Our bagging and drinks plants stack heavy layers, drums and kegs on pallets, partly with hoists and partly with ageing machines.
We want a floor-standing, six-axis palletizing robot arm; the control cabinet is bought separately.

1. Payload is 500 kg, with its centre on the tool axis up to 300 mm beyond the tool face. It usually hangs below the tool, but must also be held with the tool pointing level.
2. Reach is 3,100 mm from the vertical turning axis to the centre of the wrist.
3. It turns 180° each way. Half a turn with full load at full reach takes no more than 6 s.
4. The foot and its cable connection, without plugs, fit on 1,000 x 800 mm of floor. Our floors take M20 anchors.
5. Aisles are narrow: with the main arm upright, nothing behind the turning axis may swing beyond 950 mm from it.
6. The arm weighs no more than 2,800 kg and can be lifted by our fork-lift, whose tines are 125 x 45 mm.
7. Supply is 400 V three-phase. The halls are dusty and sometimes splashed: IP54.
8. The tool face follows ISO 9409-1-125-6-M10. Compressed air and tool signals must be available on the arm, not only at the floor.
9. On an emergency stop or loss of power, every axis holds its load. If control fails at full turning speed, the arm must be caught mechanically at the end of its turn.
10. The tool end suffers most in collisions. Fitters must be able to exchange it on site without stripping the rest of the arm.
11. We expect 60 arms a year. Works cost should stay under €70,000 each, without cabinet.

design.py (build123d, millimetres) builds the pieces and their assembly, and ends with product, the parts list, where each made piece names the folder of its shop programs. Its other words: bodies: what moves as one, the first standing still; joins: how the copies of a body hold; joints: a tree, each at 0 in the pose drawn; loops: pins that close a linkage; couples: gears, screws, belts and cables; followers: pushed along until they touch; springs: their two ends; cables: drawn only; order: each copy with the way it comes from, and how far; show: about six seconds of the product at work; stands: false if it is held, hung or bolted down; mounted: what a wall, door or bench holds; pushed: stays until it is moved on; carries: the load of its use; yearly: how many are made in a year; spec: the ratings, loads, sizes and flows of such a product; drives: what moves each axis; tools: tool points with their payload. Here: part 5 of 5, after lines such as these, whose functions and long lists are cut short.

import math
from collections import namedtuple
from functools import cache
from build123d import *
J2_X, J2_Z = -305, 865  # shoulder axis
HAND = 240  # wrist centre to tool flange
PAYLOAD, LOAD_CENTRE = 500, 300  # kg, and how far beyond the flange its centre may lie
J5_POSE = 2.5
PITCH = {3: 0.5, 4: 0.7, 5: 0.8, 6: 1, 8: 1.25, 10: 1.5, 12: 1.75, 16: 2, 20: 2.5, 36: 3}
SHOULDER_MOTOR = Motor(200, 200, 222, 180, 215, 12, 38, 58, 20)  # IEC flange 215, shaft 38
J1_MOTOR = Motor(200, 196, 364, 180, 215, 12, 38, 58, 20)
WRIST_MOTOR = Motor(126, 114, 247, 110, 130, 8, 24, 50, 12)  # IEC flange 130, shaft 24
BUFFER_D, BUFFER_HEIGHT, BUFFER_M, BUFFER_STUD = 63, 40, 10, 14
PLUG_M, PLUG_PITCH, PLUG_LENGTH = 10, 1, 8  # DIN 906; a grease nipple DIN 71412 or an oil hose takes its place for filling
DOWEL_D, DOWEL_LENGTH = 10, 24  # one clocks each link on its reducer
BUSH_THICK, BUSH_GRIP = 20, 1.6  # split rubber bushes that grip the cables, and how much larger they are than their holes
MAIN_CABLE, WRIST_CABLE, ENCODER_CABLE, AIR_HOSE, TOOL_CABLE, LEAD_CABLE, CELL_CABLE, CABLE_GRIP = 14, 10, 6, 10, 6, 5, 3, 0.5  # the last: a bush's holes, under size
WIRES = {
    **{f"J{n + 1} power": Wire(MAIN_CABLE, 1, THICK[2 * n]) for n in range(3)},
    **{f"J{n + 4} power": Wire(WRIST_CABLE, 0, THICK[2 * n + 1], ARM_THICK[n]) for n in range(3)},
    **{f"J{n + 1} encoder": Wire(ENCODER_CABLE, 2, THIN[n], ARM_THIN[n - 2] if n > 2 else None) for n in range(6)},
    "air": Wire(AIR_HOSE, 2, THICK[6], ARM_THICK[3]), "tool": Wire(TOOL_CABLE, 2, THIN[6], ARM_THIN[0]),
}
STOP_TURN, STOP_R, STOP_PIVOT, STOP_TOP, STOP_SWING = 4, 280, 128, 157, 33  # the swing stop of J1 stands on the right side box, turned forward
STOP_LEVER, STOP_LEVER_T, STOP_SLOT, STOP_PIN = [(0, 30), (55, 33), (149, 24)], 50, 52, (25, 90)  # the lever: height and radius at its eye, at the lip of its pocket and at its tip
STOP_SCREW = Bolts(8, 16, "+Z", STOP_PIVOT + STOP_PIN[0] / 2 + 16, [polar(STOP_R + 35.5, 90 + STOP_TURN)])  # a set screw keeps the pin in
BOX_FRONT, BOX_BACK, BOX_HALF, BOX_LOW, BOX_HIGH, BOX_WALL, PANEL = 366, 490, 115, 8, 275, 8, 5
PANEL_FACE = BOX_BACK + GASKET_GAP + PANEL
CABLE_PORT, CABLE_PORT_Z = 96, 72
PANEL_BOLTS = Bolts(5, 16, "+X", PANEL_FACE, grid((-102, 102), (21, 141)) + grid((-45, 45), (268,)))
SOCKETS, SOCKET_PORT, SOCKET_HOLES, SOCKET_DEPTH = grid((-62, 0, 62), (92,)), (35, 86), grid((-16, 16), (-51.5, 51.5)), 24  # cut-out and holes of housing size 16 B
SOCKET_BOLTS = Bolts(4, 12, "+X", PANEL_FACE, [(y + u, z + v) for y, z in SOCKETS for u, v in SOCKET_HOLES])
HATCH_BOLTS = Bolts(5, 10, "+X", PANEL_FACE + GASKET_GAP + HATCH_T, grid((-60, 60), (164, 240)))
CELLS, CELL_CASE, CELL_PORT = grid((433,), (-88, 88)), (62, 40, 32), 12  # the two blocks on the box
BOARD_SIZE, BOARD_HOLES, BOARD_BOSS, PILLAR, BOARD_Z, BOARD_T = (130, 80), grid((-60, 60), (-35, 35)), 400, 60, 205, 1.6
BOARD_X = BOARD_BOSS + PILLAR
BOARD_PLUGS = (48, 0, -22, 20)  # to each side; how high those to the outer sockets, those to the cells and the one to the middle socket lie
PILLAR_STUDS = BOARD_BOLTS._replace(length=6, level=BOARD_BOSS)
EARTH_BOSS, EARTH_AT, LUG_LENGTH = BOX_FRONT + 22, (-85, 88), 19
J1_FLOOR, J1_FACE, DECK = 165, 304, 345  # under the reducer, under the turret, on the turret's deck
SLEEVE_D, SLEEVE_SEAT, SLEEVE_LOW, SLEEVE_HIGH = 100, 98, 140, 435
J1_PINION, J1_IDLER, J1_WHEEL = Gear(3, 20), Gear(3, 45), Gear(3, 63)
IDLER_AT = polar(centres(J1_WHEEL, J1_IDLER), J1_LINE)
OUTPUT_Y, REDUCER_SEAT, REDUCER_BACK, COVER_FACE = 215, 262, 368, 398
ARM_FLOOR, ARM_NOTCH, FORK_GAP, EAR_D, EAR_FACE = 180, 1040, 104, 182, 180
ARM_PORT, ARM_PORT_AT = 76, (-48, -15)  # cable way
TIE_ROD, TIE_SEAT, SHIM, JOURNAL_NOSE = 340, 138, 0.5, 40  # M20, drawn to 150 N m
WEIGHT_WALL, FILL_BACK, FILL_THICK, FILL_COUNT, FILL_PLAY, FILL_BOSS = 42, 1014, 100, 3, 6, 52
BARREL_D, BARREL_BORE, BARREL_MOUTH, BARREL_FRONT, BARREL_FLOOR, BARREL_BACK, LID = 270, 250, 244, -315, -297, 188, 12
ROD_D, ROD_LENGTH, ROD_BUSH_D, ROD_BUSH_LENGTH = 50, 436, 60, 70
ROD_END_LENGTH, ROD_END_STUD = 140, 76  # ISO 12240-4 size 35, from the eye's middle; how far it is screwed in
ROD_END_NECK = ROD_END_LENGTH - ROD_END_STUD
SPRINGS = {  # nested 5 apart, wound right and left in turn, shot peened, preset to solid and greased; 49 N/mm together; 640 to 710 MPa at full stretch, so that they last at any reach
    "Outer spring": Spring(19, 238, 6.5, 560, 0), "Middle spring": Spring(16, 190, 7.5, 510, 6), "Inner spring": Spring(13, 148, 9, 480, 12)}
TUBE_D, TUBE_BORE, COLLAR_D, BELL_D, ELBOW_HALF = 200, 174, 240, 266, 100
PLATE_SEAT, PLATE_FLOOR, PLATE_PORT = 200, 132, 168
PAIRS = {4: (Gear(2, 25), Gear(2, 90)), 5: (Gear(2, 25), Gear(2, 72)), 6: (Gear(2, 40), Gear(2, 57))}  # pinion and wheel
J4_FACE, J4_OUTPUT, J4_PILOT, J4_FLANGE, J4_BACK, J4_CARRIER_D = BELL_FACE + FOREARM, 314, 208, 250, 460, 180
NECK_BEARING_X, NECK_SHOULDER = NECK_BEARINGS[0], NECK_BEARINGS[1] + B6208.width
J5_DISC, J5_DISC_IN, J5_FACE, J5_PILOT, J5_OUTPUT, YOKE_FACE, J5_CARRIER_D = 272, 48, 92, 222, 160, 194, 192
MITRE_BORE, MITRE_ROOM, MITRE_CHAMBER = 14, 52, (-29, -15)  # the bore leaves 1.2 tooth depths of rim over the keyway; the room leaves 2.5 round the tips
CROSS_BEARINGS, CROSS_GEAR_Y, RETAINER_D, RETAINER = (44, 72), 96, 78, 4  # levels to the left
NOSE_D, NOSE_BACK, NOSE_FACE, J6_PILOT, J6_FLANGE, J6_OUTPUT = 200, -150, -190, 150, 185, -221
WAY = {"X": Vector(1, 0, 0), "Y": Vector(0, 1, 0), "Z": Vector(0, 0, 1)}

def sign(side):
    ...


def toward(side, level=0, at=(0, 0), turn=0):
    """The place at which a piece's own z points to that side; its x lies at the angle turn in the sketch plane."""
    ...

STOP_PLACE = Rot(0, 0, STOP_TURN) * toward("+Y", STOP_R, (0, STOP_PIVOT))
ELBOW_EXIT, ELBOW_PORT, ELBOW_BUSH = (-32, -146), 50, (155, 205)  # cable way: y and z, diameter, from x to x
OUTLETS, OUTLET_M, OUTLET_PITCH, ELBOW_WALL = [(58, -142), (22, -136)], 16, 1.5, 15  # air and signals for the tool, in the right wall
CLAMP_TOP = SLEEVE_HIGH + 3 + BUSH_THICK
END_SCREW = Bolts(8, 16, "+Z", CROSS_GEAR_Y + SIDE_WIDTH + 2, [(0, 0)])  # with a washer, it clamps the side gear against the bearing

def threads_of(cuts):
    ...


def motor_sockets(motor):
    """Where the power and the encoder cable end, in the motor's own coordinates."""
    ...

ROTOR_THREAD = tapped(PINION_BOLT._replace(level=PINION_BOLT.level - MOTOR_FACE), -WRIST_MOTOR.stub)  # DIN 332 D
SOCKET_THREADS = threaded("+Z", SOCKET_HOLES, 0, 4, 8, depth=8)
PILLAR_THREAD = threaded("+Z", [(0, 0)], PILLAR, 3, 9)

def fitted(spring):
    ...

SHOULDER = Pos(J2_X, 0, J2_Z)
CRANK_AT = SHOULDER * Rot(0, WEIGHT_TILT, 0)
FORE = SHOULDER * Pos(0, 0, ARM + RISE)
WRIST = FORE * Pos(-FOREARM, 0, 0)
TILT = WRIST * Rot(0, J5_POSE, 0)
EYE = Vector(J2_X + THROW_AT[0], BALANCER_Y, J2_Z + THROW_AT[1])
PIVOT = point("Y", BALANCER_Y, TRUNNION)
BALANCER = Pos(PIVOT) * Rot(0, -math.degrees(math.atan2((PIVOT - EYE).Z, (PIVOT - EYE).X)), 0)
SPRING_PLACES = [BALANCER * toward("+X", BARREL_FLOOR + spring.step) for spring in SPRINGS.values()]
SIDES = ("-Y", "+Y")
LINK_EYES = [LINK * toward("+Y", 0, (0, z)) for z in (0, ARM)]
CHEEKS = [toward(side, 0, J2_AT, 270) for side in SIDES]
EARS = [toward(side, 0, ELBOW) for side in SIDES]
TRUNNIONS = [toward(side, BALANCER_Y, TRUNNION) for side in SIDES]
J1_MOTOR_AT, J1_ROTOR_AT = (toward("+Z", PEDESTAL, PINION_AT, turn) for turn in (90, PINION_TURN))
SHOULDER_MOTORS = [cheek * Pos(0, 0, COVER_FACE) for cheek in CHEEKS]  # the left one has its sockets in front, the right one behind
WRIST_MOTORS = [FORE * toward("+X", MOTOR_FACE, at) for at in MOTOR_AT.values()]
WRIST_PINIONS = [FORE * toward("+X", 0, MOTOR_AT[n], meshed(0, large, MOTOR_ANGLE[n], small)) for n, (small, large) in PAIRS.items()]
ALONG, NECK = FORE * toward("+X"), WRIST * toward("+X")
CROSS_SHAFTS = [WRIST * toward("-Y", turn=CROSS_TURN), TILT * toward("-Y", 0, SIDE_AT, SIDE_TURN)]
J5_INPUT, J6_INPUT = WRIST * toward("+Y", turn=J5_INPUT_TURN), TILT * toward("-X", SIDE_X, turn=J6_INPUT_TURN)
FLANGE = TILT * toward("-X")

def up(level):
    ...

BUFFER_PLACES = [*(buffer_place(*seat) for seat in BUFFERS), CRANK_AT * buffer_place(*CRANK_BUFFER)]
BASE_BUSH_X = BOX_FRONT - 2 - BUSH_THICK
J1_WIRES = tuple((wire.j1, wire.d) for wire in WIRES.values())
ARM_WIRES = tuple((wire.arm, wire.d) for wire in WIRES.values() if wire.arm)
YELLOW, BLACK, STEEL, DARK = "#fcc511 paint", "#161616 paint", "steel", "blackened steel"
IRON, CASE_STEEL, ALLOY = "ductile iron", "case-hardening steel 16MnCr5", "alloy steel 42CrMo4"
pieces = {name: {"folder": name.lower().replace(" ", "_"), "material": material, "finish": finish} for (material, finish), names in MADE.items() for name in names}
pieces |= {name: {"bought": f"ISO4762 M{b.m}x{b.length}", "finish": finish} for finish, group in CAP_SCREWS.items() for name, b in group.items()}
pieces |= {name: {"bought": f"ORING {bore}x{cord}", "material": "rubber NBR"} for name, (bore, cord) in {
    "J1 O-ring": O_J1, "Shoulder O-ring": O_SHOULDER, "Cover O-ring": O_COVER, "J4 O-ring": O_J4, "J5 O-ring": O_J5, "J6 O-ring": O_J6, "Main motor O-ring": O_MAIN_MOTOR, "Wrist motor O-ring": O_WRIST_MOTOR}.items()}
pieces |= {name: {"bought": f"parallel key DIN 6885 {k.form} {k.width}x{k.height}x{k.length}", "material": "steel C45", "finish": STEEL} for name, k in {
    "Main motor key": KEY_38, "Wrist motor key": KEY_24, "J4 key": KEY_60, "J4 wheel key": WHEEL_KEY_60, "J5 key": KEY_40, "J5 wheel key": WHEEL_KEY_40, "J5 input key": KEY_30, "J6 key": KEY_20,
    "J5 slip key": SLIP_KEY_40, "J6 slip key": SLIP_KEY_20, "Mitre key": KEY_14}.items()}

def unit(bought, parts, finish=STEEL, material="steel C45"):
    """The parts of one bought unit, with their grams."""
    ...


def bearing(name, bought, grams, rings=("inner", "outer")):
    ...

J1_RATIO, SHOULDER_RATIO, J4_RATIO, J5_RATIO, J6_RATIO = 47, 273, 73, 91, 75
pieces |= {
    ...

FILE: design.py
    **bearing("Pinion bearing", "ball bearing 6011-2RS C3, 55x90x18", 390),
    **bearing("Cross bearing", "ball bearing 6204 C3, 20x47x14", 110),
    **bearing("Pilot bearing", "ball bearing 6004 C3, 20x42x12", 70),
    **bearing("J4 shaft bearing", "ball bearing 6012 C3, 60x95x18", 420),
    **bearing("J5 shaft bearing", "ball bearing 6008 C3, 40x68x15", 190),
    **bearing("J6 shaft bearing", "ball bearing 6204 C3, 20x47x14", 110),
    **bearing("Neck bearing", "ball bearing 6208-2RS C3, 40x80x18", 370),
    **bearing("Tilt bearing", "ball bearing 16014 C3, 70x110x13", 440),
    **bearing("Crank bearing", "sealed spherical roller bearing 23022-2RS, 110x170x45, greased for life", 3800),
    **bearing("Link bearing", "tapered roller bearing 32011 X with sealing ring, 55x90x23, greased for life", 560, ("cone", "cup")),
    **bearing("Elbow bearing", "tapered roller bearing 32016 X, 80x125x29", 1270, ("cone", "cup")),
    **unit("needle roller bearing HK 4020-2RS, greased for life", {"Needle bearing": 46}),
    **unit("needle roller bearing HK 2016-2RS, greased for life", {"J6 needle bearing": 18}),
    **unit(f"rod end SA 35 TXE-2LS, sealed, with PTFE liner, {ROD_END_LENGTH} long", {"Rod end": 1250, "Rod end ball": 150}),
    **unit("plain bush 50x55x20, bronze with graphite", {"Trunnion bush": 70}, "bronze", "phosphor bronze"),
    **unit("plain bush 50x60x70, bronze with graphite", {"Rod bush": 520}, "bronze", "phosphor bronze"),
    **unit("shaft seal 100x120x12", {"Sleeve seal": 55}, "black rubber", "rubber FKM"),
    **unit("shaft seal 100x125x12", {"Elbow seal": 65}, "black rubber", "rubber NBR"),
    **unit("shaft seal 80x100x10", {"Elbow inner seal": 40}, "black rubber", "rubber NBR"),
    **unit("shaft seal 70x110x8", {"Tilt seal": 50}, "black rubber", "rubber FKM"),
    **unit("shaft seal 60x80x8", {"Plate seal": 25}, "black rubber", "rubber FKM"),
    **unit("shaft seal 55x80x8", {"Quill seal": 28}, "black rubber", "rubber FKM"),
    **unit("shaft seal G 40x47x4", {"J5 shaft seal": 3}, "black rubber", "rubber NBR"),
    **unit("shaft seal G 20x26x4", {"J6 shaft seal": 2}, "black rubber", "rubber NBR"),
    **unit(f"split cable bush {CABLE_PORT}x{BUSH_THICK}, {len(J1_WIRES)} holes", {"J1 cable bush": 140}, "black rubber", "rubber NBR"),
    **unit(f"split cable bush {ARM_PORT}x{BUSH_THICK}, {len(ARM_WIRES)} holes", {"Arm cable bush": 100}, "black rubber", "rubber NBR"),
    **unit(f"split cable bush {ELBOW_PORT}x{ELBOW_BUSH[1] - ELBOW_BUSH[0]}, {len(ARM_WIRES) - 2} holes", {"Elbow cable bush": 100}, "black rubber", "rubber NBR"),
    **unit("circlip DIN 471 35x1.5", {"Circlip": 4}, DARK, "spring steel"),
    **unit("circlip DIN 472 95x3", {"Plate circlip": 38}, DARK, "spring steel"),
    **unit("large washer ISO 7093 8.4x24x2", {"End washer": 6}, "zinc steel"),
    **unit("large washer ISO 7093 13x37x3, 300 HV", {"J5 input washer": 22}, "zinc steel"),
    **unit("extra large washer ISO 7094 5.5x18x2", {"J6 input washer": 4}, "zinc steel"),
    **unit(f"hexagon spacer M3x{PILLAR}, male and female", {"Board pillar": 14}, "brass", "brass C360"),
    **unit("sealed battery case with a lithium cell ER14505, 3.6 V, 2.6 Ah, with fuse, lead and plug", {"Backup cell": 90}, "black plastic", "PA6-GF30"),
    **unit("hardened and ground mitre gear, module 2.5, 30 teeth, bored to 40 and 42", {"J5 mitre pinion": 620}, material=CASE_STEEL),
    **unit("hardened and ground mitre gear, module 2.5, 30 teeth, bore 30", {"J5 mitre wheel": 520}, material=CASE_STEEL),
    **unit(f"hardened and ground mitre gear, module 2, 22 teeth, bore {MITRE_BORE}", {"J6 mitre": 135}, material=CASE_STEEL),
    **unit(f"polyurethane buffer {BUFFER_D}x{BUFFER_HEIGHT} with M{BUFFER_M} stud", {"Buffer": 220}, "black rubber", "TPU"),
    **unit("heavy-duty socket, size 16 B, for rear mounting, keyed, with modular insert, gasket and cable clamp, IP65", {"Harness socket": 260}, BLACK, "aluminium A380"),
    **unit("push-in bulkhead fitting M16x1.5 for 10 mm hose, self-closing", {"Air outlet": 40}, "brass", "brass C360"),
    **unit("panel socket M12, 12-pole, with M16x1.5 thread, IP67", {"Tool socket": 30}, "zinc steel", "brass C360"),
    **unit("crimp ring lug DIN 46234 6-6, tinned", {"Earth lug": 2}, material="copper"),
    **unit("serrated lock washer DIN 6798 A 6.4", {"Earth lock washer": 0.5}, material="spring steel"),
    **unit("screw plug DIN 906 M10x1", {"Grease plug": 5, "Oil plug": 5}, YELLOW),
    **unit("screw plug DIN 906 M10x1", {"Drain plug": 5}, BLACK),
    **unit(f"hardened dowel pin with a thread for drawing it, DIN 7979 D {STOP_PIN[0]}x{STOP_PIN[1]}", {"Stop pin": 330}, material="bearing steel 100Cr6"),
    **{name: {"bought": f"ISO7380 M{b.m}x{b.length}", "finish": DARK} for name, b in {"Panel screw": PANEL_BOLTS, "Socket screw": SOCKET_BOLTS, "Hatch screw": HATCH_BOLTS, "End screw": END_SCREW}.items()},
    "Side cover screw": {"bought": "ISO10642 M6x20", "finish": YELLOW},
    "Stop pin screw": {"bought": f"ISO4026 M{STOP_SCREW.m}x{STOP_SCREW.length}"},
    "Retainer screw": {"bought": "ISO10642 M4x12"},
    "Case dowel": {"bought": "ISO2338 8x24"},
    "Yoke dowel": {"bought": "ISO2338 10x24"},
    "Clocking dowel": {"bought": f"ISO2338 {DOWEL_D}x{DOWEL_LENGTH}"},
    "Tie rod": {"bought": f"ROD M20x{TIE_ROD}"},
    "Tie washer": {"bought": "ISO7089 M20"},
    "Tie nut": {"bought": "ISO7040 M20"},
}
for name, d, pitch, length in (*((f"{kind} plug", PLUG_M, PLUG_PITCH, PLUG_LENGTH) for kind in ("Grease", "Oil", "Drain")), ("Buffer", BUFFER_M, PITCH[BUFFER_M], BUFFER_STUD),
                               ("Air outlet", OUTLET_M, OUTLET_PITCH, ELBOW_WALL), ("Tool socket", OUTLET_M, OUTLET_PITCH, ELBOW_WALL)):
    pieces[name]["threads"] = [{"male": True, "d": d, "pitch": pitch, "from": [0, 0, 0], "to": [0, 0, -length]}]
pieces["Wrist rotor"]["threads"] = threads_of([ROTOR_THREAD])
pieces["Circlip"]["flexible"] = pieces["Plate circlip"]["flexible"] = True
pieces["Harness socket"]["threads"] = threads_of([SOCKET_THREADS])
pieces["Board pillar"]["threads"] = [*threads_of([PILLAR_THREAD]), {"male": True, "d": 3, "pitch": PITCH[3], "from": [0, 0, 0], "to": [0, 0, -PILLAR_STUDS.length]}]
pieces["Rod end"]["threads"] = [{"male": True, "d": 36, "pitch": PITCH[36], "from": [ROD_END_NECK, 0, 0], "to": [ROD_END_NECK + ROD_END_STUD, 0, 0]}]


def of(*names):
    """Copies from names such as "Turret" (the first), "Journal-2" and "Turret bolt-1..16"."""
    out = []
    for name in names:
        piece, _, numbers = name.rpartition("-") if name[-1].isdigit() else (name, "", "1")
        first, _, last = numbers.partition("..")
        out += [f"{piece}-{k}" for k in range(int(first), int(last or first) + 1)]
    return out


def stator(name, k=1):
    return of(*(f"{name} {part}-{k}" for part in ("motor", "brake", "encoder")))


bodies = {
    "base": of("Base"),
    "stop lever": of("Stop lever"),
    "turret": of("Turret", "J1 reducer case", "J1 O-ring", "Turret bolt-1..16", "J1 gear bearing outer-1..3", "J1 gear case", "J1 case screw-1..8", "Case dowel-1..2", "Sleeve seal",
                 "Cable clamp", "Clamp screw-1..3", "J1 cable bush-2", "Clocking dowel-2", "Stop dog", "Dog bolt", "Pinion bearing outer",
                 "Main motor O-ring-1..3", "J1 motor screw-1..4", "Buffer-1..3", "Grease plug-1..6", "Shoulder reducer case-1..2", "Shoulder O-ring-1..2", "Cover O-ring-1..2", "Left cover", "Right cover",
                 "Reducer bolt-1..36", "Cover screw-1..12", "Shoulder motor screw-1..8", "Trunnion-1..2", "Trunnion screw-1..8") + stator("J1") + stator("Shoulder", 1) + stator("Shoulder", 2),
    "centre gear": of("Centre gear", "J1 reducer input", "Centre gear screw-1..6"),
    "idler": of("Idler", "J1 gear bearing inner-1..2"),
    "J1 rotor": of("J1 pinion", "J1 rotor", "Main motor key-1", "J1 gear bearing inner-3", "Pinion bearing inner"),
    "J2 rotor": of("Shoulder rotor-1", "Main motor key-2", "Shoulder reducer input-1"),
    "J3 rotor": of("Shoulder rotor-2", "Main motor key-3", "Shoulder reducer input-2"),
    "lower arm": of("Lower arm", "Shoulder reducer carrier-1", "Output bolt-1..12", "Grease plug-7", "Clocking dowel-3", "Crank bearing outer", "Throw pin", "Circlip", "Rod end ball", "Elbow bearing cone-1..2",
                    "Arm cable bush-1..2", "Journal shim-1..2", "Journal-1..2", "Journal screw-1..12", "Tie rod", "Tie washer-1..2", "Tie nut-1..2", "Elbow cap-1..2"),
    "crank": of("Crank", "Shoulder reducer carrier-2", "Output bolt-13..24", "Grease plug-8", "Crank bearing inner", "Counterweight", "Weight plate-1..3", "Weight plate bolt-1..3", "Weight bolt-1..4", "Clocking dowel-4..6", "Buffer-4",
                "Link bearing cone-1..2", "Link pin-1", "Link spacer-1", "Link sleeve-1", "Link pin bolt-1"),
    "rear link": of("Rear link", "Link bearing cup-1..4"),
    "barrel": of("Barrel", "Barrel lid", "Lid screw-1..6", "Rod bush", "Trunnion bush-1..2", *SPRINGS, "Grease plug-13"),
    "piston": of("Piston rod", "Piston", "Piston bolt", "Rod end"),
    "forearm": of("Elbow housing", "Elbow bearing cup-1..2", "Elbow seal-1..2", "Link bearing cone-3..4", "Link pin-2", "Link spacer-2", "Link sleeve-2", "Link pin bolt-2", "Forearm tube", "Tube bolt-1..12", "Bearing plate",
                  "Plate screw-1..6", "J4 shaft bearing outer", "Plate circlip", "Plate seal", "Wrist gear case", "Gear case screw-1..8", "Case dowel-3..4", "Wrist motor O-ring-1..3", "Wrist motor screw-1..12",
                  "J4 reducer case", "J4 O-ring", "J4 case bolt-1..12", "Grease plug-9..11", "Oil plug-1..2", "Elbow cable bush", "Elbow inner seal-1..2", "Air outlet", "Tool socket", "Clocking dowel-7")
               + stator("Wrist", 1) + stator("Wrist", 2) + stator("Wrist", 3),
    **{f"J{n} rotor": of(f"Wrist rotor-{n - 3}", f"J{n} pinion", f"Wrist motor key-{n - 3}", f"Pinion screw-{n - 3}") for n in (4, 5, 6)},
    "J4 shaft": of("J4 shaft", "J4 wheel", "J4 key", "J4 wheel key", "J4 shaft bearing inner", "J5 shaft bearing outer", "Needle bearing", "J5 shaft seal", "J4 reducer input"),
    "wrist": of("Wrist body", "J4 reducer carrier", "J4 output bolt-1..15", "Clocking dowel-8", "Quill", "Neck bearing outer-1..2", "J5 reducer case", "J5 O-ring", "J5 case bolt-1..12", "Tilt bearing inner",
                "Cross bearing outer-1..2", "Retainer-1", "Retainer screw-1..4", "Quill seal", "Grease plug-12", "Oil plug-3..4"),
    "J5 shaft": of("J5 shaft", "J5 wheel", "J5 slip key", "J5 wheel key", "J5 shaft bearing inner", "J6 shaft bearing outer", "J6 needle bearing-1..3", "J6 shaft seal-1..2",
                   "J5 stub", "J5 key", "Neck bearing inner-1..2", "Neck spacer", "J5 mitre pinion", "Pilot bearing outer"),
    "J5 input": of("J5 reducer input", "J5 mitre wheel", "J5 input key", "J5 input washer", "J5 input screw"),
    "hand": of("Tilt housing", "Yoke", "Yoke cap", "J5 reducer carrier", "J5 output bolt-1..12", "Yoke bolt-1..4", "Yoke dowel-1..2", "Tilt bearing outer", "Cross bearing outer-3..4", "Retainer-2", "Retainer screw-5..8",
               "Tilt seal", "Side cover", "Oil plug-5..6", "Clocking dowel-9", "Side cover screw-1..8", "J6 reducer case", "J6 O-ring", "J6 case bolt-1..12"),
    "J6 shaft": of("J6 shaft", "J6 wheel", "J6 slip key", "J6 key-1", "J6 shaft bearing inner", "J6 stub", "Mitre key-1", "Pilot bearing inner", "J6 mitre-1"),
    "cross shaft": of("Cross shaft-1", "J6 mitre-2", "Mitre key-2", "J6 key-2", "Mitre spacer-1", "Cross bearing inner-1..2", "Side gear-1", "End washer-1", "End screw-1"),
    "side shaft": of("Cross shaft-2", "J6 mitre-3", "Mitre key-3", "J6 key-3", "Mitre spacer-2", "Cross bearing inner-3..4", "Side gear-2", "End washer-2", "End screw-2"),
    "J6 input": of("J6 reducer input", "J6 mitre-4", "Mitre key-4", "J6 input washer", "J6 input screw"),
    "flange": of("Tool flange", "J6 reducer carrier", "Flange bolt-1..12", "Clocking dowel-10"),
}

PRESSED = {  # what each piece is pressed together with; seals, dowels (m6) and K7 seats are drawn to their nominal size
    "Base": ["Cable sleeve", "J1 cable bush-1"],
    "J1 reducer carrier": ["Clocking dowel-1"],
    "J1 reducer case": ["Clocking dowel-2"],
    "Cable clamp": ["J1 cable bush-2"],
    "Turret": ["J1 gear bearing outer-1", "J1 gear bearing outer-3", "Case dowel-1..2"],
    "J1 gear case": ["Pinion bearing outer", "Sleeve seal"],
    "Idler": ["J1 gear bearing inner-1..2"],
    "J1 pinion": ["J1 gear bearing inner-3", "Pinion bearing inner"],
    "Shoulder reducer carrier-1": ["Clocking dowel-3"],
    "Shoulder reducer carrier-2": ["Clocking dowel-4"],
    "Lower arm": ["Crank bearing outer", "Arm cable bush-1..2"],
    "Crank": ["Crank bearing inner", "Link pin-1", "Clocking dowel-5..6"],
    "Rear link": ["Link bearing cup-1..4"],
    "Barrel": ["Rod bush", "Trunnion bush-1..2"],
    "Journal-1": ["Elbow cap-1"],
    "Journal-2": ["Elbow cap-2"],
    "Elbow housing": ["Elbow bearing cup-1..2", "Elbow seal-1..2", "Elbow inner seal-1..2", "Case dowel-3..4", "Elbow cable bush", "Link pin-2", "Clocking dowel-7"],
    "Bearing plate": ["J4 shaft bearing outer", "Plate seal"],
    "J4 shaft": ["J4 shaft bearing inner", "Needle bearing", "J5 shaft seal", "J4 wheel"],
    "J4 wheel": ["J5 shaft bearing outer"],
    "J5 shaft": ["J5 shaft bearing inner", "J6 needle bearing-1..2", "J6 shaft seal-1", "J5 wheel"],
    "J5 wheel": ["J6 shaft bearing outer"],
    "J6 shaft": ["J6 shaft bearing inner", "J6 wheel"],
    "J5 stub": ["Neck bearing inner-1..2", "J5 mitre pinion", "J6 needle bearing-3", "J6 shaft seal-2"],
    "J5 mitre pinion": ["Pilot bearing outer"],
    "J5 reducer carrier": ["Clocking dowel-9"],
    "J6 stub": ["Pilot bearing inner", "J6 mitre-1"],
    "Quill": ["Neck bearing outer-1..2", "Quill seal"],
    "Wrist body": ["Quill", "Tilt bearing inner", "Cross bearing outer-1..2"],
    "J4 reducer carrier": ["Clocking dowel-8"],
    "Tilt housing": ["Tilt bearing outer", "Tilt seal", "Cross bearing outer-3..4", "Yoke dowel-1..2"],
    "Yoke": ["Yoke cap"],
    "Cross shaft-1": ["J6 mitre-2", "Cross bearing inner-1..2"],
    "Cross shaft-2": ["J6 mitre-3", "Cross bearing inner-3..4"],
    "J6 reducer carrier": ["Clocking dowel-10"],
}


def axis_of(place):
    return Plane(place).z_dir


def hinge(name, on, moves, place, **more):
    """A hinge about the z of a place."""
    return {"name": name, "type": "hinge", "on": on, "moves": moves, "at": place.position, "axis": axis_of(place), **more}


def spinner(body, on, place):
    return hinge(body, on, body, place)


# J2 is positive forward; J3, the elbow and J5 are positive upward. Buffers stand 1 to 2 degrees beyond both ends of J2, the top of J3 and the folded end of the parallelogram,
# and the swing stop 1.5 degrees beyond both ends of J1; the wrist has software limits. Zero is found again with a pin in the holes of J1 and J2, and by the marks of J3 to J6.
# The controller keeps J2 + J3 between -40 and 72; a few degrees further the links meet, well short of dead centre. So J2 reaches -62 only with J3 at 22 or more,
# and J3 reaches -132 only with J2 at 92; "after" holds one place for the whole range
joints = [
    hinge("J1", "base", "turret", up(J1_FACE - 50), range=[-180, 180]),
    hinge("J1 stop", "base", "stop lever", STOP_PLACE, range=[-2 * STOP_SWING, 0]),
    hinge("J2", "turret", "lower arm", CHEEKS[0] * up(REDUCER_SEAT), range=[-62, 92], after={"J3": -20}),
    hinge("J3", "turret", "crank", CHEEKS[1] * up(REDUCER_SEAT), range=[-132, 28], after={"J2": 44}),
    hinge("elbow", "lower arm", "forearm", EARS[1]),
    hinge("link", "crank", "rear link", LINK_EYES[0]),
    hinge("J4", "forearm", "wrist", NECK * up(J4_FACE), range=[-360, 360]),
    hinge("J5", "wrist", "hand", WRIST * toward("+Y", J5_FACE), range=[-122 - J5_POSE, 122 - J5_POSE]),
    hinge("J6", "hand", "flange", FLANGE * up(-NOSE_FACE), range=[-360, 360]),
    hinge("trunnion", "turret", "barrel", TRUNNIONS[1]),
    {"name": "stroke", "type": "slide", "on": "barrel", "moves": "piston", "at": (BALANCER * Pos(BARREL_FRONT + ROD_BUSH_LENGTH / 2, 0, 0)).position, "axis": (EYE - PIVOT).normalized(), "range": [-23, 240]},
    spinner("centre gear", "turret", up(J1_FACE - 50)),
    spinner("idler", "turret", toward("+Z", DECK, IDLER_AT)),
    spinner("J1 rotor", "turret", J1_MOTOR_AT),
    spinner("J2 rotor", "turret", SHOULDER_MOTORS[0]),
    spinner("J3 rotor", "turret", SHOULDER_MOTORS[1]),
    *(spinner(f"J{n} rotor", "forearm", WRIST_MOTORS[n - 4]) for n in (4, 5, 6)),
    spinner("J4 shaft", "forearm", ALONG * up(PLATE_FLOOR)),
    spinner("J5 shaft", "wrist", NECK * up(NECK_BEARING_X)),
    spinner("J5 input", "wrist", J5_INPUT * up(J5_FACE)),
    spinner("J6 shaft", "wrist", NECK * up(40)),
    spinner("cross shaft", "wrist", CROSS_SHAFTS[0] * up(CROSS_BEARINGS[1])),
    spinner("side shaft", "hand", CROSS_SHAFTS[1] * up(CROSS_BEARINGS[1])),
    spinner("J6 input", "hand", FLANGE * up(-NOSE_FACE)),
]


def mesh(follows, drive, ratio, *between, **more):
    return {"follows": follows, "drive": drive, "ratio": ratio, "between": of(*between), **more}


SPUR = {n: large.teeth / small.teeth for n, (small, large) in PAIRS.items()}
# The wrist is coupled: the J5 and J6 rotors also turn with J4, and the cross shaft with J5. Each couple follows one joint only
couples = [
    mesh("centre gear", "J1", J1_RATIO, "J1 reducer input", "J1 reducer carrier", unit=True),
    mesh("idler", "centre gear", -J1_WHEEL.teeth / J1_IDLER.teeth, "Idler", "Centre gear"),
    mesh("J1 rotor", "idler", -J1_IDLER.teeth / J1_PINION.teeth, "J1 pinion", "Idler"),
    mesh("J2 rotor", "J2", SHOULDER_RATIO, "Shoulder reducer input-1", "Shoulder reducer carrier-1", unit=True),
    mesh("J3 rotor", "J3", SHOULDER_RATIO, "Shoulder reducer input-2", "Shoulder reducer carrier-2", unit=True),
    mesh("J4 shaft", "J4", J4_RATIO, "J4 reducer input", "J4 reducer carrier", unit=True),
    mesh("J4 rotor", "J4 shaft", -SPUR[4], "J4 pinion", "J4 wheel"),
    mesh("J5 input", "J5", J5_RATIO, "J5 reducer input", "J5 reducer carrier", unit=True),
    mesh("J5 shaft", "J5 input", -1, "J5 mitre pinion", "J5 mitre wheel"),
    mesh("J5 rotor", "J5 shaft", -SPUR[5], "J5 pinion", "J5 wheel"),
    mesh("J6 input", "J6", J6_RATIO, "J6 reducer input", "J6 reducer carrier", unit=True),
    mesh("side shaft", "J6 input", -1, "J6 mitre-3", "J6 mitre-4"),
    mesh("cross shaft", "side shaft", -1, "Side gear-1", "Side gear-2"),
    mesh("J6 shaft", "cross shaft", -1, "J6 mitre-1", "J6 mitre-2"),
    mesh("J6 rotor", "J6 shaft", -SPUR[6], "J6 pinion", "J6 wheel"),
]


def drive(joint, motor, k, rated, peak, speed, **more):
    return {"joint": joint, "by": of(f"{motor} motor-{k}", f"{motor} rotor-{k}"), "rated": rated, "peak": peak, "speed": speed, "brake": True, **more}


# At the joint: motor torque x ratio x 0.75, or the reducer's rating if that is less. At full speed the motors turn at 1230 (J1), 3640 (J2, J3), 4400 (J4, J5) and 2850 rpm (J6);
# lifting at that speed they work in their short-time range, and the controller sets the acceleration by the load and the pose. All sums are for 500 kg, 300 beyond the flange.
# J1 swings 9450 kg m2 at full reach, which is 3.6 kJ at the 50 degrees/s to which its drive, in the cabinet, must itself limit it, for the swing stop's sake; with its rated torque half a turn then takes 5.3 s.
# J3 holds 6850 N m with the flange down, 9050 with forearm and hand level and 9550 at most, after the counterweight; lifting that takes 47 of the motor's 48 N m.
# J2 carries only the weight on the elbow, since the rear link takes the forearm's moment: 12050 N m with the arm level, and 8900 N m at most after the balancer (4 to 16 kN).
# J4 and J5 hold 2700 N m with the hand level, and next to nothing with the flange down; the main bearings of J4 and J6 then carry 4900 and 1750 N m.
drives = [
    drive("J1", "J1", 1, 4900, 12000, 50),
    drive("J2", "Shoulder", 1, 9800, 24000, 80),
    drive("J3", "Shoulder", 2, 9800, 24000, 80),
    drive("J4", "Wrist", 1, 2800, 7000, 100),
    drive("J5", "Wrist", 2, 2800, 7000, 100, **{"with": "J4"}),
    drive("J6", "Wrist", 3, 800, 2000, 160, **{"with": "J5"}),  # and with J4
]

# Electrics. The controller stands in its own cabinet, outside the fence that guards the robot; its three cables plug into the back of the connector box.
#   Rails: 400 V three-phase from six drives, each with its breaker and overload trip: 25 A, 55 A peak each for J1 to J3 on the middle socket,
#          11 A, 30 A peak each for J4 to J6 on the left one; 5 V, 1.5 A for the encoders and 24 V, 2 A for the tool on the right one, which also takes the air, 6 bar;
#          3.6 V from two cells on the box keeps the encoders' turn count, so that one can be changed while the other holds it.
#   Motors: J1 to J3 by one shielded 14 mm cable each (4 x 4 mm2 and a pair for the brake), J4 to J6 by a 10 mm one (4 x 1.5 mm2 and a pair).
#          All are torsion cables for 360 degrees a metre; the 0.68 m between the bushes of J1 take 265.
#   Brakes: each has a 24 V output of its drive, and a 33 V suppressor on the service board, so that it closes fast. The board has no supply of its own: to free a brake,
#          a hand unit (24 V, enabling switch, a button for each axis, 10 m of lead to stand clear) is plugged in under the hatch. It feeds the brake through a fuse, a diode
#          and the board's 5 mm leads, to the middle socket for J1 to J3 and to the left one for J4 to J6.
#   Encoders and thermistors: one shielded 6 mm cable from each motor to its drive's feedback input; a hot winding trips the drive.
#   Tool: a 10 mm air hose and a 6 mm cable of 12 cores end at the two outlets on the elbow housing.
#   Stop: the two-channel stop circuit in the cabinet cuts the drives and their brake outputs, so that all six brakes close.
#   Earth: a wire from the left socket to the lug in the box; each motor cable earths its motor and link.
SOCKET_BACK = PANEL_FACE - PANEL - SOCKET_DEPTH
UP, DOWN, AHEAD, BACK = (0, 0, 1), (0, 0, -1), (-1, 0, 0), (1, 0, 0)


def beside(way, offset=(0, 0), across=(0, 1, 0)):
    """The points of one cable in a loom; way is the loom's middle line, as (body, point, direction)."""
    points, across = [], Vector(across)
    for body, at, ahead in way:
        ahead = Vector(ahead).normalized()
        across = (across - ahead * across.dot(ahead)).normalized()
        points.append([body, Vector(at) + across * offset[0] + ahead.cross(across) * offset[1], ahead])
    return points


def run(body, place, *points):
    return [(body, place.position + Vector(at), ahead) for at, ahead in points]


def from_socket(wire):
    """From a socket of the box through the base and up the sleeve of J1."""
    y, z = SOCKETS[wire.socket]
    end = run("base", Location(), ((SOCKET_BACK, y + 0.3 * wire.j1[1], z + wire.j1[0]), AHEAD))
    return beside(end) + beside([*run("base", Location(), ((BOX_FRONT, 0, CABLE_PORT_Z), AHEAD), ((BASE_BUSH_X, 0, CABLE_PORT_Z), AHEAD),
                                      ((110, 0, 62), AHEAD), ((0, 0, SLEEVE_LOW + 20), UP)), *run("turret", Location(), ((0, 0, SLEEVE_HIGH), UP), ((0, 0, CLAMP_TOP), UP))], wire.j1)


def into_motor(body, place, motor, k):
    at = place * Pos(motor_sockets(motor)[k])
    return [[body, at.position, axis_of(place)]]


TO_J1 = run("turret", Location(), ((-25, 75, 536), (-0.45, 0.85, 0.2)), ((-76, 195, 580), (-0.1, 0.8, 0.6)), ((-72, 300, 675), (0.2, 0.5, 0.8)), ((0, 366, 785), (0.5, 0.15, 0.85)))
TO_J2 = run("turret", Location(), ((-70, -55, 532), (-0.8, -0.6, 0.05)), ((-270, -195, 545), (-0.8, -0.3, 0.45)), ((-450, -215, 695), (-0.6, 0, 0.8)), ((-530, -255, 815), (-0.3, -0.7, 0.6)),
            ((-505, -385, 862), (0.55, -0.8, 0.1)))
TO_J3 = run("turret", Location(), ((-56, 58, 524), (-0.35, 0.85, 0.35)), ((-72, 152, 600), (0, 0.7, 0.7)), ((-74, 232, 690), (0.1, 0.55, 0.8)), ((-74, 322, 775), (-0.1, 0.8, 0.6)),
            ((-130, 412, 835), (-0.6, 0.7, 0.35)))
TO_ELBOW = [*run("turret", Location(), ((-75, -8, 546), (-1, 0, 0.2)), ((-235, -15, 595), (-0.7, 0, 0.7)), ((J2_X, -15, J2_Z - 110), UP)),
            *run("lower arm", SHOULDER, ((*ARM_PORT_AT, ARM_FLOOR), UP), ((*ARM_PORT_AT, ARM_FLOOR + BUSH_THICK), UP), ((*ARM_PORT_AT, ARM_NOTCH), UP)),
            *run("forearm", FORE, ((-22, -17, -324), (0.68, 0, 0.73)), ((37, -19, -276), (0.45, 0, 0.9)), ((47, -20, -204), (0.05, 0, 1)))]
ELBOW_LOOP = run("forearm", FORE, ((90, -30, -142), (0.96, 0, 0.2)), ((ELBOW_BUSH[0], *ELBOW_EXIT), BACK), ((ELBOW_BUSH[1] + 5, *ELBOW_EXIT), BACK))  # behind the tie rod; 30 longer than the folded arm needs
TO_WRIST = [run("forearm", FORE, ((285, -5, -85), (0.5, 0.3, 0.8)), ((318, 16, 12), (0.3, 0.35, 0.9)), ((365, 66, 84), (0.6, 0.3, 0.7))),
            run("forearm", FORE, ((280, 8, -104), (0.55, 0.75, 0.35)), ((322, 115, -92), (0.4, 0.9, 0.1)), ((368, 163, -52), (0.7, 0.25, 0.65))),
            run("forearm", FORE, ((290, -26, -105), (0.7, 0.1, 0.7)), ((360, -23, -40), (0.85, 0, 0.5)))]
PAIR = ((0, -5.5), (0, 5.5))  # a motor's power and encoder cable, side by side
cables = []
for n, (body, place, motor, way) in enumerate([("turret", J1_MOTOR_AT, J1_MOTOR, TO_J1), *(("turret", p, SHOULDER_MOTOR, w) for p, w in zip(SHOULDER_MOTORS, (TO_J2, TO_J3))),
                                               *(("forearm", p, WRIST_MOTOR, w) for p, w in zip(WRIST_MOTORS, TO_WRIST))]):
    for k, wire in enumerate(WIRES[f"J{n + 1} {kind}"] for kind in ("power", "encoder")):
        upper = beside(TO_ELBOW + ELBOW_LOOP, wire.arm) if wire.arm else []
        cables.append({"d": wire.d, "finish": "black rubber", "through": from_socket(wire) + upper + beside(way, PAIR[k]) + into_motor(body, place, motor, k)})
for wire, (x, z), finish in zip((WIRES["air"], WIRES["tool"]), OUTLETS, ("blue plastic", "grey rubber")):
    outlet = run("forearm", FORE, ((x, 34, z - 4), (0, 1, 0.25)), ((x, ELBOW_HALF - ELBOW_WALL, z), (0, 1, 0)))
    cables.append({"d": wire.d, "finish": finish, "through": from_socket(wire) + beside(TO_ELBOW, wire.arm) + beside(outlet, across=(1, 0, 0))})
cables.append({"d": LEAD_CABLE, "finish": "grey rubber", "through": beside(run("base", Location(), ((SOCKET_BACK, SOCKETS[1][0], SOCKETS[1][1] + 36), AHEAD), ((447, -12, 142), (0, -0.5, 0.85)),
               ((470, -26, 158), (0.8, -0.1, 0.6)), ((484, -29, 203), (0, -0.15, 1)), ((BOARD_X + BOARD_T, -BOARD_PLUGS[0], BOARD_Z + BOARD_PLUGS[3]), AHEAD)))})
for way, (y, z), cell in zip((-1, 1), SOCKETS[::2], CELLS):  # the service board's leads to the sockets and the cells
    cables.append({"d": LEAD_CABLE, "finish": "grey rubber", "through": beside(run("base", Location(), ((SOCKET_BACK, y, z + 36), AHEAD), ((446, way * 79, 142), (0, way * 0.6, 0.8)),
                   ((466, way * 86, 178), (0.7, 0, 0.7)), ((483, way * 68, 206), (0, -way * 0.85, 0.5)), ((BOARD_X + BOARD_T, way * BOARD_PLUGS[0], BOARD_Z + BOARD_PLUGS[1]), AHEAD)))})
    cables.append({"d": CELL_CABLE, "finish": "red plastic", "through": beside(run("base", Location(), ((*cell, BOX_HIGH), DOWN), ((*cell, BOX_HIGH - 20), DOWN), ((455, way * 97, 205), (0.6, 0, -0.8)),
                   ((480, way * 66, 186), (0, -way, -0.1)), ((BOARD_X + BOARD_T, way * BOARD_PLUGS[0], BOARD_Z + BOARD_PLUGS[2]), AHEAD)))})
cables.append({"d": 4, "finish": "green plastic", "through": beside(run("base", Location(), ((SOCKET_BACK, SOCKETS[0][0], SOCKETS[0][1] + 26), AHEAD), ((412, -78, 132), (-1, -0.3, 0)),
               ((EARTH_BOSS + 2.6, EARTH_AT[0], EARTH_AT[1] + LUG_LENGTH), DOWN)))})


def put(side, travel, *names, place=Location()):
    """One step: these copies come from that side of a place."""
    return {"put": copies(names), "from": heading(side, place), "travel": travel}


def thread_in(names, *moves):
    """One step with several moves (side, travel, place), from the copy's seat outward."""
    return {"put": copies(names), "path": [heading(side, *place) * travel for side, travel, *place in moves]}


def heading(side, place=Location()):
    return (place * Pos(WAY[side[-1]] * sign(side))).position - place.position


def copies(names):
    return list(names) if names[0].startswith("@") else of(*names)


def group(name, first, *rest):
    return {"group": name, "steps": [{"put": copies(first)}, *rest]}


def rings(name, k=1, kinds=("inner", "outer")):
    return [f"{name} {kind}-{k}" for kind in kinds]


def gearbox(name, k=1):
    return rings(f"{name} reducer", k, ("case", "carrier", "input"))


def span(name, count, k):
    """The k-th set of so many copies."""
    return f"{name}-{count * (k - 1) + 1}..{count * k}"


def motor_group(name, k, rotor, key_copy, seal, *more):
    return group(f"{name} motor {k}", rings(name, k, ("motor", "rotor", "brake", "encoder")), put("+X", 40, key_copy, place=rotor), put("-Z", 80, seal, place=rotor), *more)


def shoulder_drive(k):
    side, cheek = SIDES[k - 1], CHEEKS[k - 1]
    return [
        put(side, 150, f"Shoulder O-ring-{k}"), group(f"Shoulder reducer {k}", gearbox("Shoulder", k), put("-Z", 30, f"Clocking dowel-{k + 2}", f"Grease plug-{k + 6}", place=cheek)), put(side, 200, f"@Shoulder reducer {k}"),
        put(side, 160, span("Reducer bolt", 18, k)), put(side, 220, span("Output bolt", 12, k)),
        put(side, 120, f"Cover O-ring-{k}"), put(side, 130, ("Left cover", "Right cover")[k - 1]),
        *(thread_in([f"Cover screw-{6 * (k - 1) + n}"], ("-Z", 190, cheek), ("+Z" if n % 3 == 2 else "-X", 500)) for n in range(1, 7)),
        motor_group("Shoulder", k, SHOULDER_MOTORS[k - 1], f"Main motor key-{k + 1}", f"Main motor O-ring-{k + 1}"), put(side, 150, f"@Shoulder motor {k}"),
        put(side, 320, span("Shoulder motor screw", 4, k)), put(side, 40, span("Grease plug", 2, k + 1)),
    ]


def cross_shaft_group(k):
    place = CROSS_SHAFTS[k - 1]
    return group(f"cross shaft {k}", [f"Cross shaft-{k}"], put("-Z", 60, *rings("Cross bearing", 2 * k - 1), place=place), put("+Z", 60, *rings("Cross bearing", 2 * k), place=place),
                 put("-Z", 40, f"Mitre spacer-{k}", place=place), put("+X", 40, f"Mitre key-{k + 1}", f"J6 key-{k + 1}", place=place), put("-Z", 40, f"J6 mitre-{k + 1}", place=place))


def link_eye(k):
    return [put("-Y", 30, *rings("Link bearing", 2 * k - 1, TAPER)), put("+Y", 30, f"Link spacer-{k}"), put("+Y", 30, *rings("Link bearing", 2 * k, TAPER))]


def link_pin(k):
    return [put("-Y", 125, f"Link pin-{k}"), put("+Y", 60, f"Link sleeve-{k}"), put("+Y", 70, f"Link pin bolt-{k}")]


def wrist_drive(k):
    pinion = WRIST_PINIONS[k - 1]
    return [motor_group("Wrist", k, pinion, f"Wrist motor key-{k}", f"Wrist motor O-ring-{k}", put("-Z", 80, f"J{k + 3} pinion", place=pinion), put("-Z", 70, f"Pinion screw-{k}", place=pinion)),
            put("+X", 120, f"@Wrist motor {k}"), put("+X", 290, span("Wrist motor screw", 4, k))]


TAPER = ("cone", "cup")
order = [
    # The turret lies upside down on a fixture, so that reducer, base and all their bolts go in from above; then it is turned over by the base's fork pockets
    {"put": of("Turret")},
    group("J1 reducer", gearbox("J1"), put("-Z", 30, "Clocking dowel-1"), put("+Z", 30, "Clocking dowel-2")),
    put("-Z", 100, "Stop dog"), put("-Z", 180, "Dog bolt"), put("-Z", 60, "J1 O-ring"), put("-Z", 120, "@J1 reducer"), put("-Z", 180, "Turret bolt-1..16"),
    group("base", ["Base"], put("+Z", 60, "Cable sleeve"), put("+Z", 120, "Stop lever"), put("+Z", 120, "Stop pin", place=STOP_PLACE), put("+Z", 40, "Stop pin screw"), put("-X", 130, "Drain plug")),
    put("-Z", 320, "@base"),
    put("-Z", 200, "Base bolt-1..12"),
    put("+X", 40, "J1 cable bush-1"), put("+X", 100, "Connector box"), put("+X", 160, "Box screw-1..4"), *(put("+X", 140, f"Earth {part}") for part in ("lug", "lock washer", "screw")),
    put("+X", 110, "Board pillar-1..4"), put("+X", 60, "Service board"), put("+X", 60, "Board screw-1..4"), put("+Z", 20, "Backup cell-1..2"), put("+Z", 60, "Cell screw-1..8"),
    group("panel", ["Box panel"], put("-X", 20, "Harness socket-1..3"), put("+X", 30, "Socket screw-1..12")),
    put("+X", 30, "Panel gasket"), put("+X", 50, "@panel"), put("+X", 30, "Panel screw-1..6"), put("+X", 20, "Hatch gasket"), put("+X", 20, "Hatch"), put("+X", 30, "Hatch screw-1..4"),
    # J1
    put("+Z", 800, "Centre gear"), put("+Z", 800, "Centre gear screw-1..6"),
    group("idler", ["Idler"], put("-Z", 30, *rings("J1 gear bearing", 1)), put("+Z", 30, *rings("J1 gear bearing", 2))),
    group("J1 pinion", ["J1 pinion"], put("-Z", 30, *rings("J1 gear bearing", 3))),
    put("+Z", 800, "@idler"), put("+Z", 800, "@J1 pinion"), put("+Z", 120, "Case dowel-1..2"),
    thread_in(["J1 gear case"], ("+Z", 230), ("+X", 40), ("+Z", 600)), put("+Z", 60, *rings("Pinion bearing")),
    put("+Z", 800, "J1 case screw-1..6"), thread_in(["J1 case screw-8"], ("+Z", 110), ("+X", 50), ("+Z", 700)), thread_in(["J1 case screw-7"], ("+Z", 60), ("+Y", 200)),
    put("+Z", 700, "Sleeve seal"), put("+Z", 60, "Grease plug-1..2"), put("+Z", 700, "Cable clamp"), put("+Z", 700, "Clamp screw-1..3"), put("+Z", 700, "J1 cable bush-2"),
    motor_group("J1", 1, J1_ROTOR_AT, "Main motor key-1", "Main motor O-ring-1"),
    put("+Z", 800, "@J1 motor 1"),
    put("+Z", 120, "J1 motor screw-1..4"),
    # balancer, closed in a press
    group("piston", ["Piston rod"], put("+X", 30, "Piston", place=BALANCER), put("+X", 100, "Piston bolt", place=BALANCER)),
    group("balancer", ["Barrel"], put("-X", 90, "Rod bush", place=BALANCER), put("-Y", 40, "Trunnion bush-1"), put("+Y", 40, "Trunnion bush-2"),
          *(put("+X", 620, name, place=BALANCER) for name in (*SPRINGS, "@piston")),
          put("-X", 80, "Rod end", "Rod end ball", place=BALANCER), put("+X", 30, "Barrel lid", place=BALANCER), put("+X", 40, "Lid screw-1..6", "Grease plug-13", place=BALANCER)),
    put("+Z", 500, "@balancer"),
    *(step for k, side in enumerate(SIDES, 1) for step in (put(side, 90, f"Trunnion-{k}"), put(side, 40, span("Trunnion screw", 4, k)))),
    # shoulder
    group("rear link", ["Rear link"], *link_eye(1), *link_eye(2)),
    group("crank", ["Crank"], put("-Y", 150, *rings("Crank bearing")), put("+Z", 45, "Buffer-4", place=BUFFER_PLACES[3]), put("+Z", 40, "Clocking dowel-5..6", place=CRANK_AT)),
    group("arm", ["Lower arm"], put("-Z", 400, "Arm cable bush-1"), put("+Z", 300, "Arm cable bush-2"), put("+Y", 250, "@crank"), put("+Z", 300, "@rear link"), *link_pin(1)),
    thread_in(["@arm"], ("+Z", 30), ("-X", 6), ("+Z", 570)),
    *shoulder_drive(1), *shoulder_drive(2),
    thread_in(["Throw pin"], ("+Y", 105), ("+Z", 400)), thread_in(["Circlip"], ("-Y", 6), ("+Z", 400)),
    *(put("+Z", 45, f"Buffer-{k}", place=place) for k, place in enumerate(BUFFER_PLACES[:3], 1)),
    # wrist
    group("stubs", ["J5 stub"], put("-X", 80, "J6 needle bearing-3"), put("-X", 80, "J6 shaft seal-2"), put("-X", 140, *rings("Neck bearing", 2)), put("-X", 120, "Neck spacer"), put("-X", 60, *rings("Neck bearing", 1)),
          put("+X", 220, "Quill"), put("+X", 70, "Quill seal"), put("+Y", 40, "J5 key-1"), put("-X", 50, "J5 mitre pinion"), put("-X", 40, *rings("Pilot bearing")),
          put("+X", 320, "J6 stub"), thread_in(["Mitre key-1"], ("+Y", 4), ("-X", 40)), put("-X", 40, "J6 mitre-1")),
    group("J5 drive", gearbox("J5"), put("-Y", 80, "J5 O-ring"), put("+X", 150, "J5 input key", place=J5_INPUT), put("-Y", 50, "J5 mitre wheel"),
          put("-Y", 30, "J5 input washer"), put("-Y", 50, "J5 input screw"), put("+Y", 30, "Clocking dowel-9")),
    group("J6 drive", gearbox("J6"), put("+X", 80, "J6 O-ring", place=TILT), put("+X", 100, "Mitre key-4", place=J6_INPUT), put("+X", 40, "J6 mitre-4", place=TILT),
          put("+X", 20, "J6 input washer", place=TILT), put("+X", 30, "J6 input screw", place=TILT), put("-X", 30, "Clocking dowel-10", place=TILT)),
    cross_shaft_group(1), cross_shaft_group(2),
    group("J4 reducer", gearbox("J4"), put("-X", 30, "Clocking dowel-8")),
    group("wrist", ["Wrist body"], put("+X", 320, "@stubs"), put("+X", 60, "@J4 reducer"), put("+X", 190, "J4 output bolt-1..15"), put("-Y", 40, "Grease plug-12"),
          put("+Y", 100, "@J5 drive"), put("+Y", 60, "J5 case bolt-1..12"), put("-Y", 120, "@cross shaft 1"), put("-Y", 260, "Tilt housing"), put("-Y", 80, "Tilt seal"),
          put("-Y", 80, *rings("Tilt bearing")), put("-Y", 60, "Retainer-1"), put("-Y", 60, "Retainer screw-1..4"), put("-Y", 130, "@cross shaft 2"), put("-Y", 60, "Retainer-2"), put("-Y", 60, "Retainer screw-5..8"),
          put("-Y", 50, "Side gear-1"), put("-Y", 50, "Side gear-2"), put("-Y", 30, "End washer-1..2"), put("-Y", 40, "End screw-1..2"),
          put("-Y", 30, "Side cover"), put("-Y", 40, "Side cover screw-1..8", "Oil plug-5..6"),
          put("-X", 90, "@J6 drive", place=TILT), put("-X", 60, "J6 case bolt-1..12", place=TILT), put("-X", 30, "Tool flange", place=TILT), put("-X", 50, "Flange bolt-1..12", place=TILT),
          put("+Y", 50, "Yoke dowel-1..2"), put("+Y", 40, "Yoke"), put("+Y", 70, "J5 output bolt-1..12"), put("+Y", 120, "Yoke bolt-1..4"), put("+Y", 30, "Yoke cap"), put("+Z", 100, "Oil plug-3"), put("-Z", 100, "Oil plug-4")),
    # forearm
    group("bearing plate", ["Bearing plate"], put("+X", 70, "Plate seal"), put("+X", 60, *rings("J4 shaft bearing")), put("+X", 50, "Plate circlip")),
    group("outer shaft", ["J4 shaft"], put("+Y", 40, "J4 key-1"), put("+X", 170, "Needle bearing"), put("+X", 170, "J5 shaft seal"), put("+X", 80, "@bearing plate")),
    group("inner shafts", ["J5 shaft"], put("+X", 170, "J6 needle bearing-2"), put("+X", 170, "J6 shaft seal-1"), put("-X", 1650, "J6 shaft"), put("-X", 220, "J6 needle bearing-1"),
          put("+Y", 40, "J5 slip key", "J6 slip key")),
    group("forearm", ["Elbow housing"], put("-X", 150, "Grease plug-10..11"), put("+Y", 60, "Air outlet", "Tool socket"), put("-X", 40, "Clocking dowel-7"),
          put("-X", 40, "Forearm tube"), put("+X", 400, "Tube bolt-1..12"), put("+X", 80, "Elbow cable bush"), put("+X", 1400, "@outer shaft"), put("+X", 60, "Plate screw-1..6"), put("-X", 1500, "@inner shafts"),
          put("+X", 120, "J4 wheel key"), put("+X", 120, "J4 wheel"), put("+X", 90, *rings("J5 shaft bearing")), put("+X", 80, "J5 wheel key"), put("+X", 80, "J5 wheel"),
          put("+X", 50, *rings("J6 shaft bearing")), put("+Y", 200, "J6 key-1"), put("+X", 40, "J6 wheel"),
          put("+X", 40, "Case dowel-3..4"), put("+X", 100, "Wrist gear case"), put("+X", 120, "Gear case screw-1..8"), put("+X", 30, "Oil plug-1..2"), *wrist_drive(1), *wrist_drive(2), *wrist_drive(3),
          # the wrist goes on last, and comes off again by its twelve bolts; the three keys enter one after the other as the motors are turned by hand
          put("-X", 220, "J4 O-ring"), put("-X", 320, "@wrist"), thread_in(["J4 case bolt-1..6"], ("-X", 70), ("+Z", 200)), thread_in(["J4 case bolt-7..12"], ("-X", 70), ("-Z", 200)), put("-Z", 40, "Grease plug-9"),
          *(step for k, side in enumerate(SIDES, 1) for step in (put(side, 80, f"Elbow inner seal-{k}"), put(side, 60, *rings("Elbow bearing", k, TAPER)), put(side, 40, f"Elbow seal-{k}")))),
    put("+Z", 300, "@forearm"),
    *(step for k, side in enumerate(SIDES, 1) for step in (put(side, 30, f"Journal shim-{k}"), put(side, 200, f"Journal-{k}"), put(side, 50, span("Journal screw", 6, k)))),
    put("+Y", 380, "Tie rod"),
    *(step for k, side in enumerate(SIDES, 1) for step in (put(side, 60, f"Tie washer-{k}"), put(side, 60, f"Tie nut-{k}"), put(side, 30, f"Elbow cap-{k}"))),
    *link_pin(2),
    group("counterweight", ["Counterweight"], *(put("-Z", 320, f"Weight plate-{k}", place=CRANK_AT) for k in range(FILL_COUNT, 0, -1)), put("-Z", 340, "Weight plate bolt-1..3", place=CRANK_AT)),
    put("+Z", 200, "@counterweight", place=CRANK_AT), put("-Z", 180, "Weight bolt-1..4", place=CRANK_AT),
]

LOAD_AT = (FLANGE * up(HAND + LOAD_CENTRE)).position
product = {
    "name": "Heavy-duty handling and palletizing robot, 500 kg, 3100 mm",
    "yearly": 60,
    "pieces": pieces,
    "bodies": bodies,
    "joins": [[other, *of(piece), "press"] for piece, others in PRESSED.items() for other in of(*others)] + [["Circlip-1", "Throw pin-1", "snap"], ["Plate circlip-1", "Bearing plate-1", "snap"]],
    "joints": joints,
    "loops": [{"between": ["rear link", "forearm"], "at": LINK_EYES[1].position, "axis": [0, 1, 0]}, {"between": ["piston", "lower arm"], "at": EYE, "axis": [0, 1, 0]}],
    "couples": couples,
    "followers": [{"joint": "J1 stop", "between": of("Stop lever", "Stop dog"), "pushed": True}],
    "drives": drives,
    "springs": [{"copy": f"{name}-1", "from": ["barrel", place.position], "to": ["piston", (place * up(fitted(spring))).position]} for (name, spring), place in zip(SPRINGS.items(), SPRING_PLACES)],
    "tools": [{"on": "Tool flange-1", "at": LOAD_AT, "payload_kg": PAYLOAD}],
    "carries": [{"on": ["Tool flange-1"], "newtons": 9.81 * PAYLOAD}],
    "cables": cables,
    "order": order,
    "show": [
        {"move": {"J1": 40, "J2": 35, "J3": -25, "J5": -67}, "seconds": 1.5},
        {"move": {"J2": 5, "J3": 0, "J5": -92}, "seconds": 1},
        {"move": {"J1": -140, "J6": 180}, "seconds": 3.7},
        {"move": {"J2": 45, "J3": -15, "J5": -77}, "seconds": 1},
        {"move": {"J1": -60, "J2": -15, "J3": 10, "J4": 120, "J5": 40, "J6": 0}, "seconds": 1.7},
    ],
    "stands": False,
    "mounted": ["Base-1"],
    "spec": {"grams": 2450000, "volts": 400, "ip": 54, "mates": [["Tool flange-1", "PCD 125"]],
             "loads": [{"on": "Tool flange-1", "newtons": 9.81 * PAYLOAD, "way": DOWN, "at": LOAD_AT}]},
}
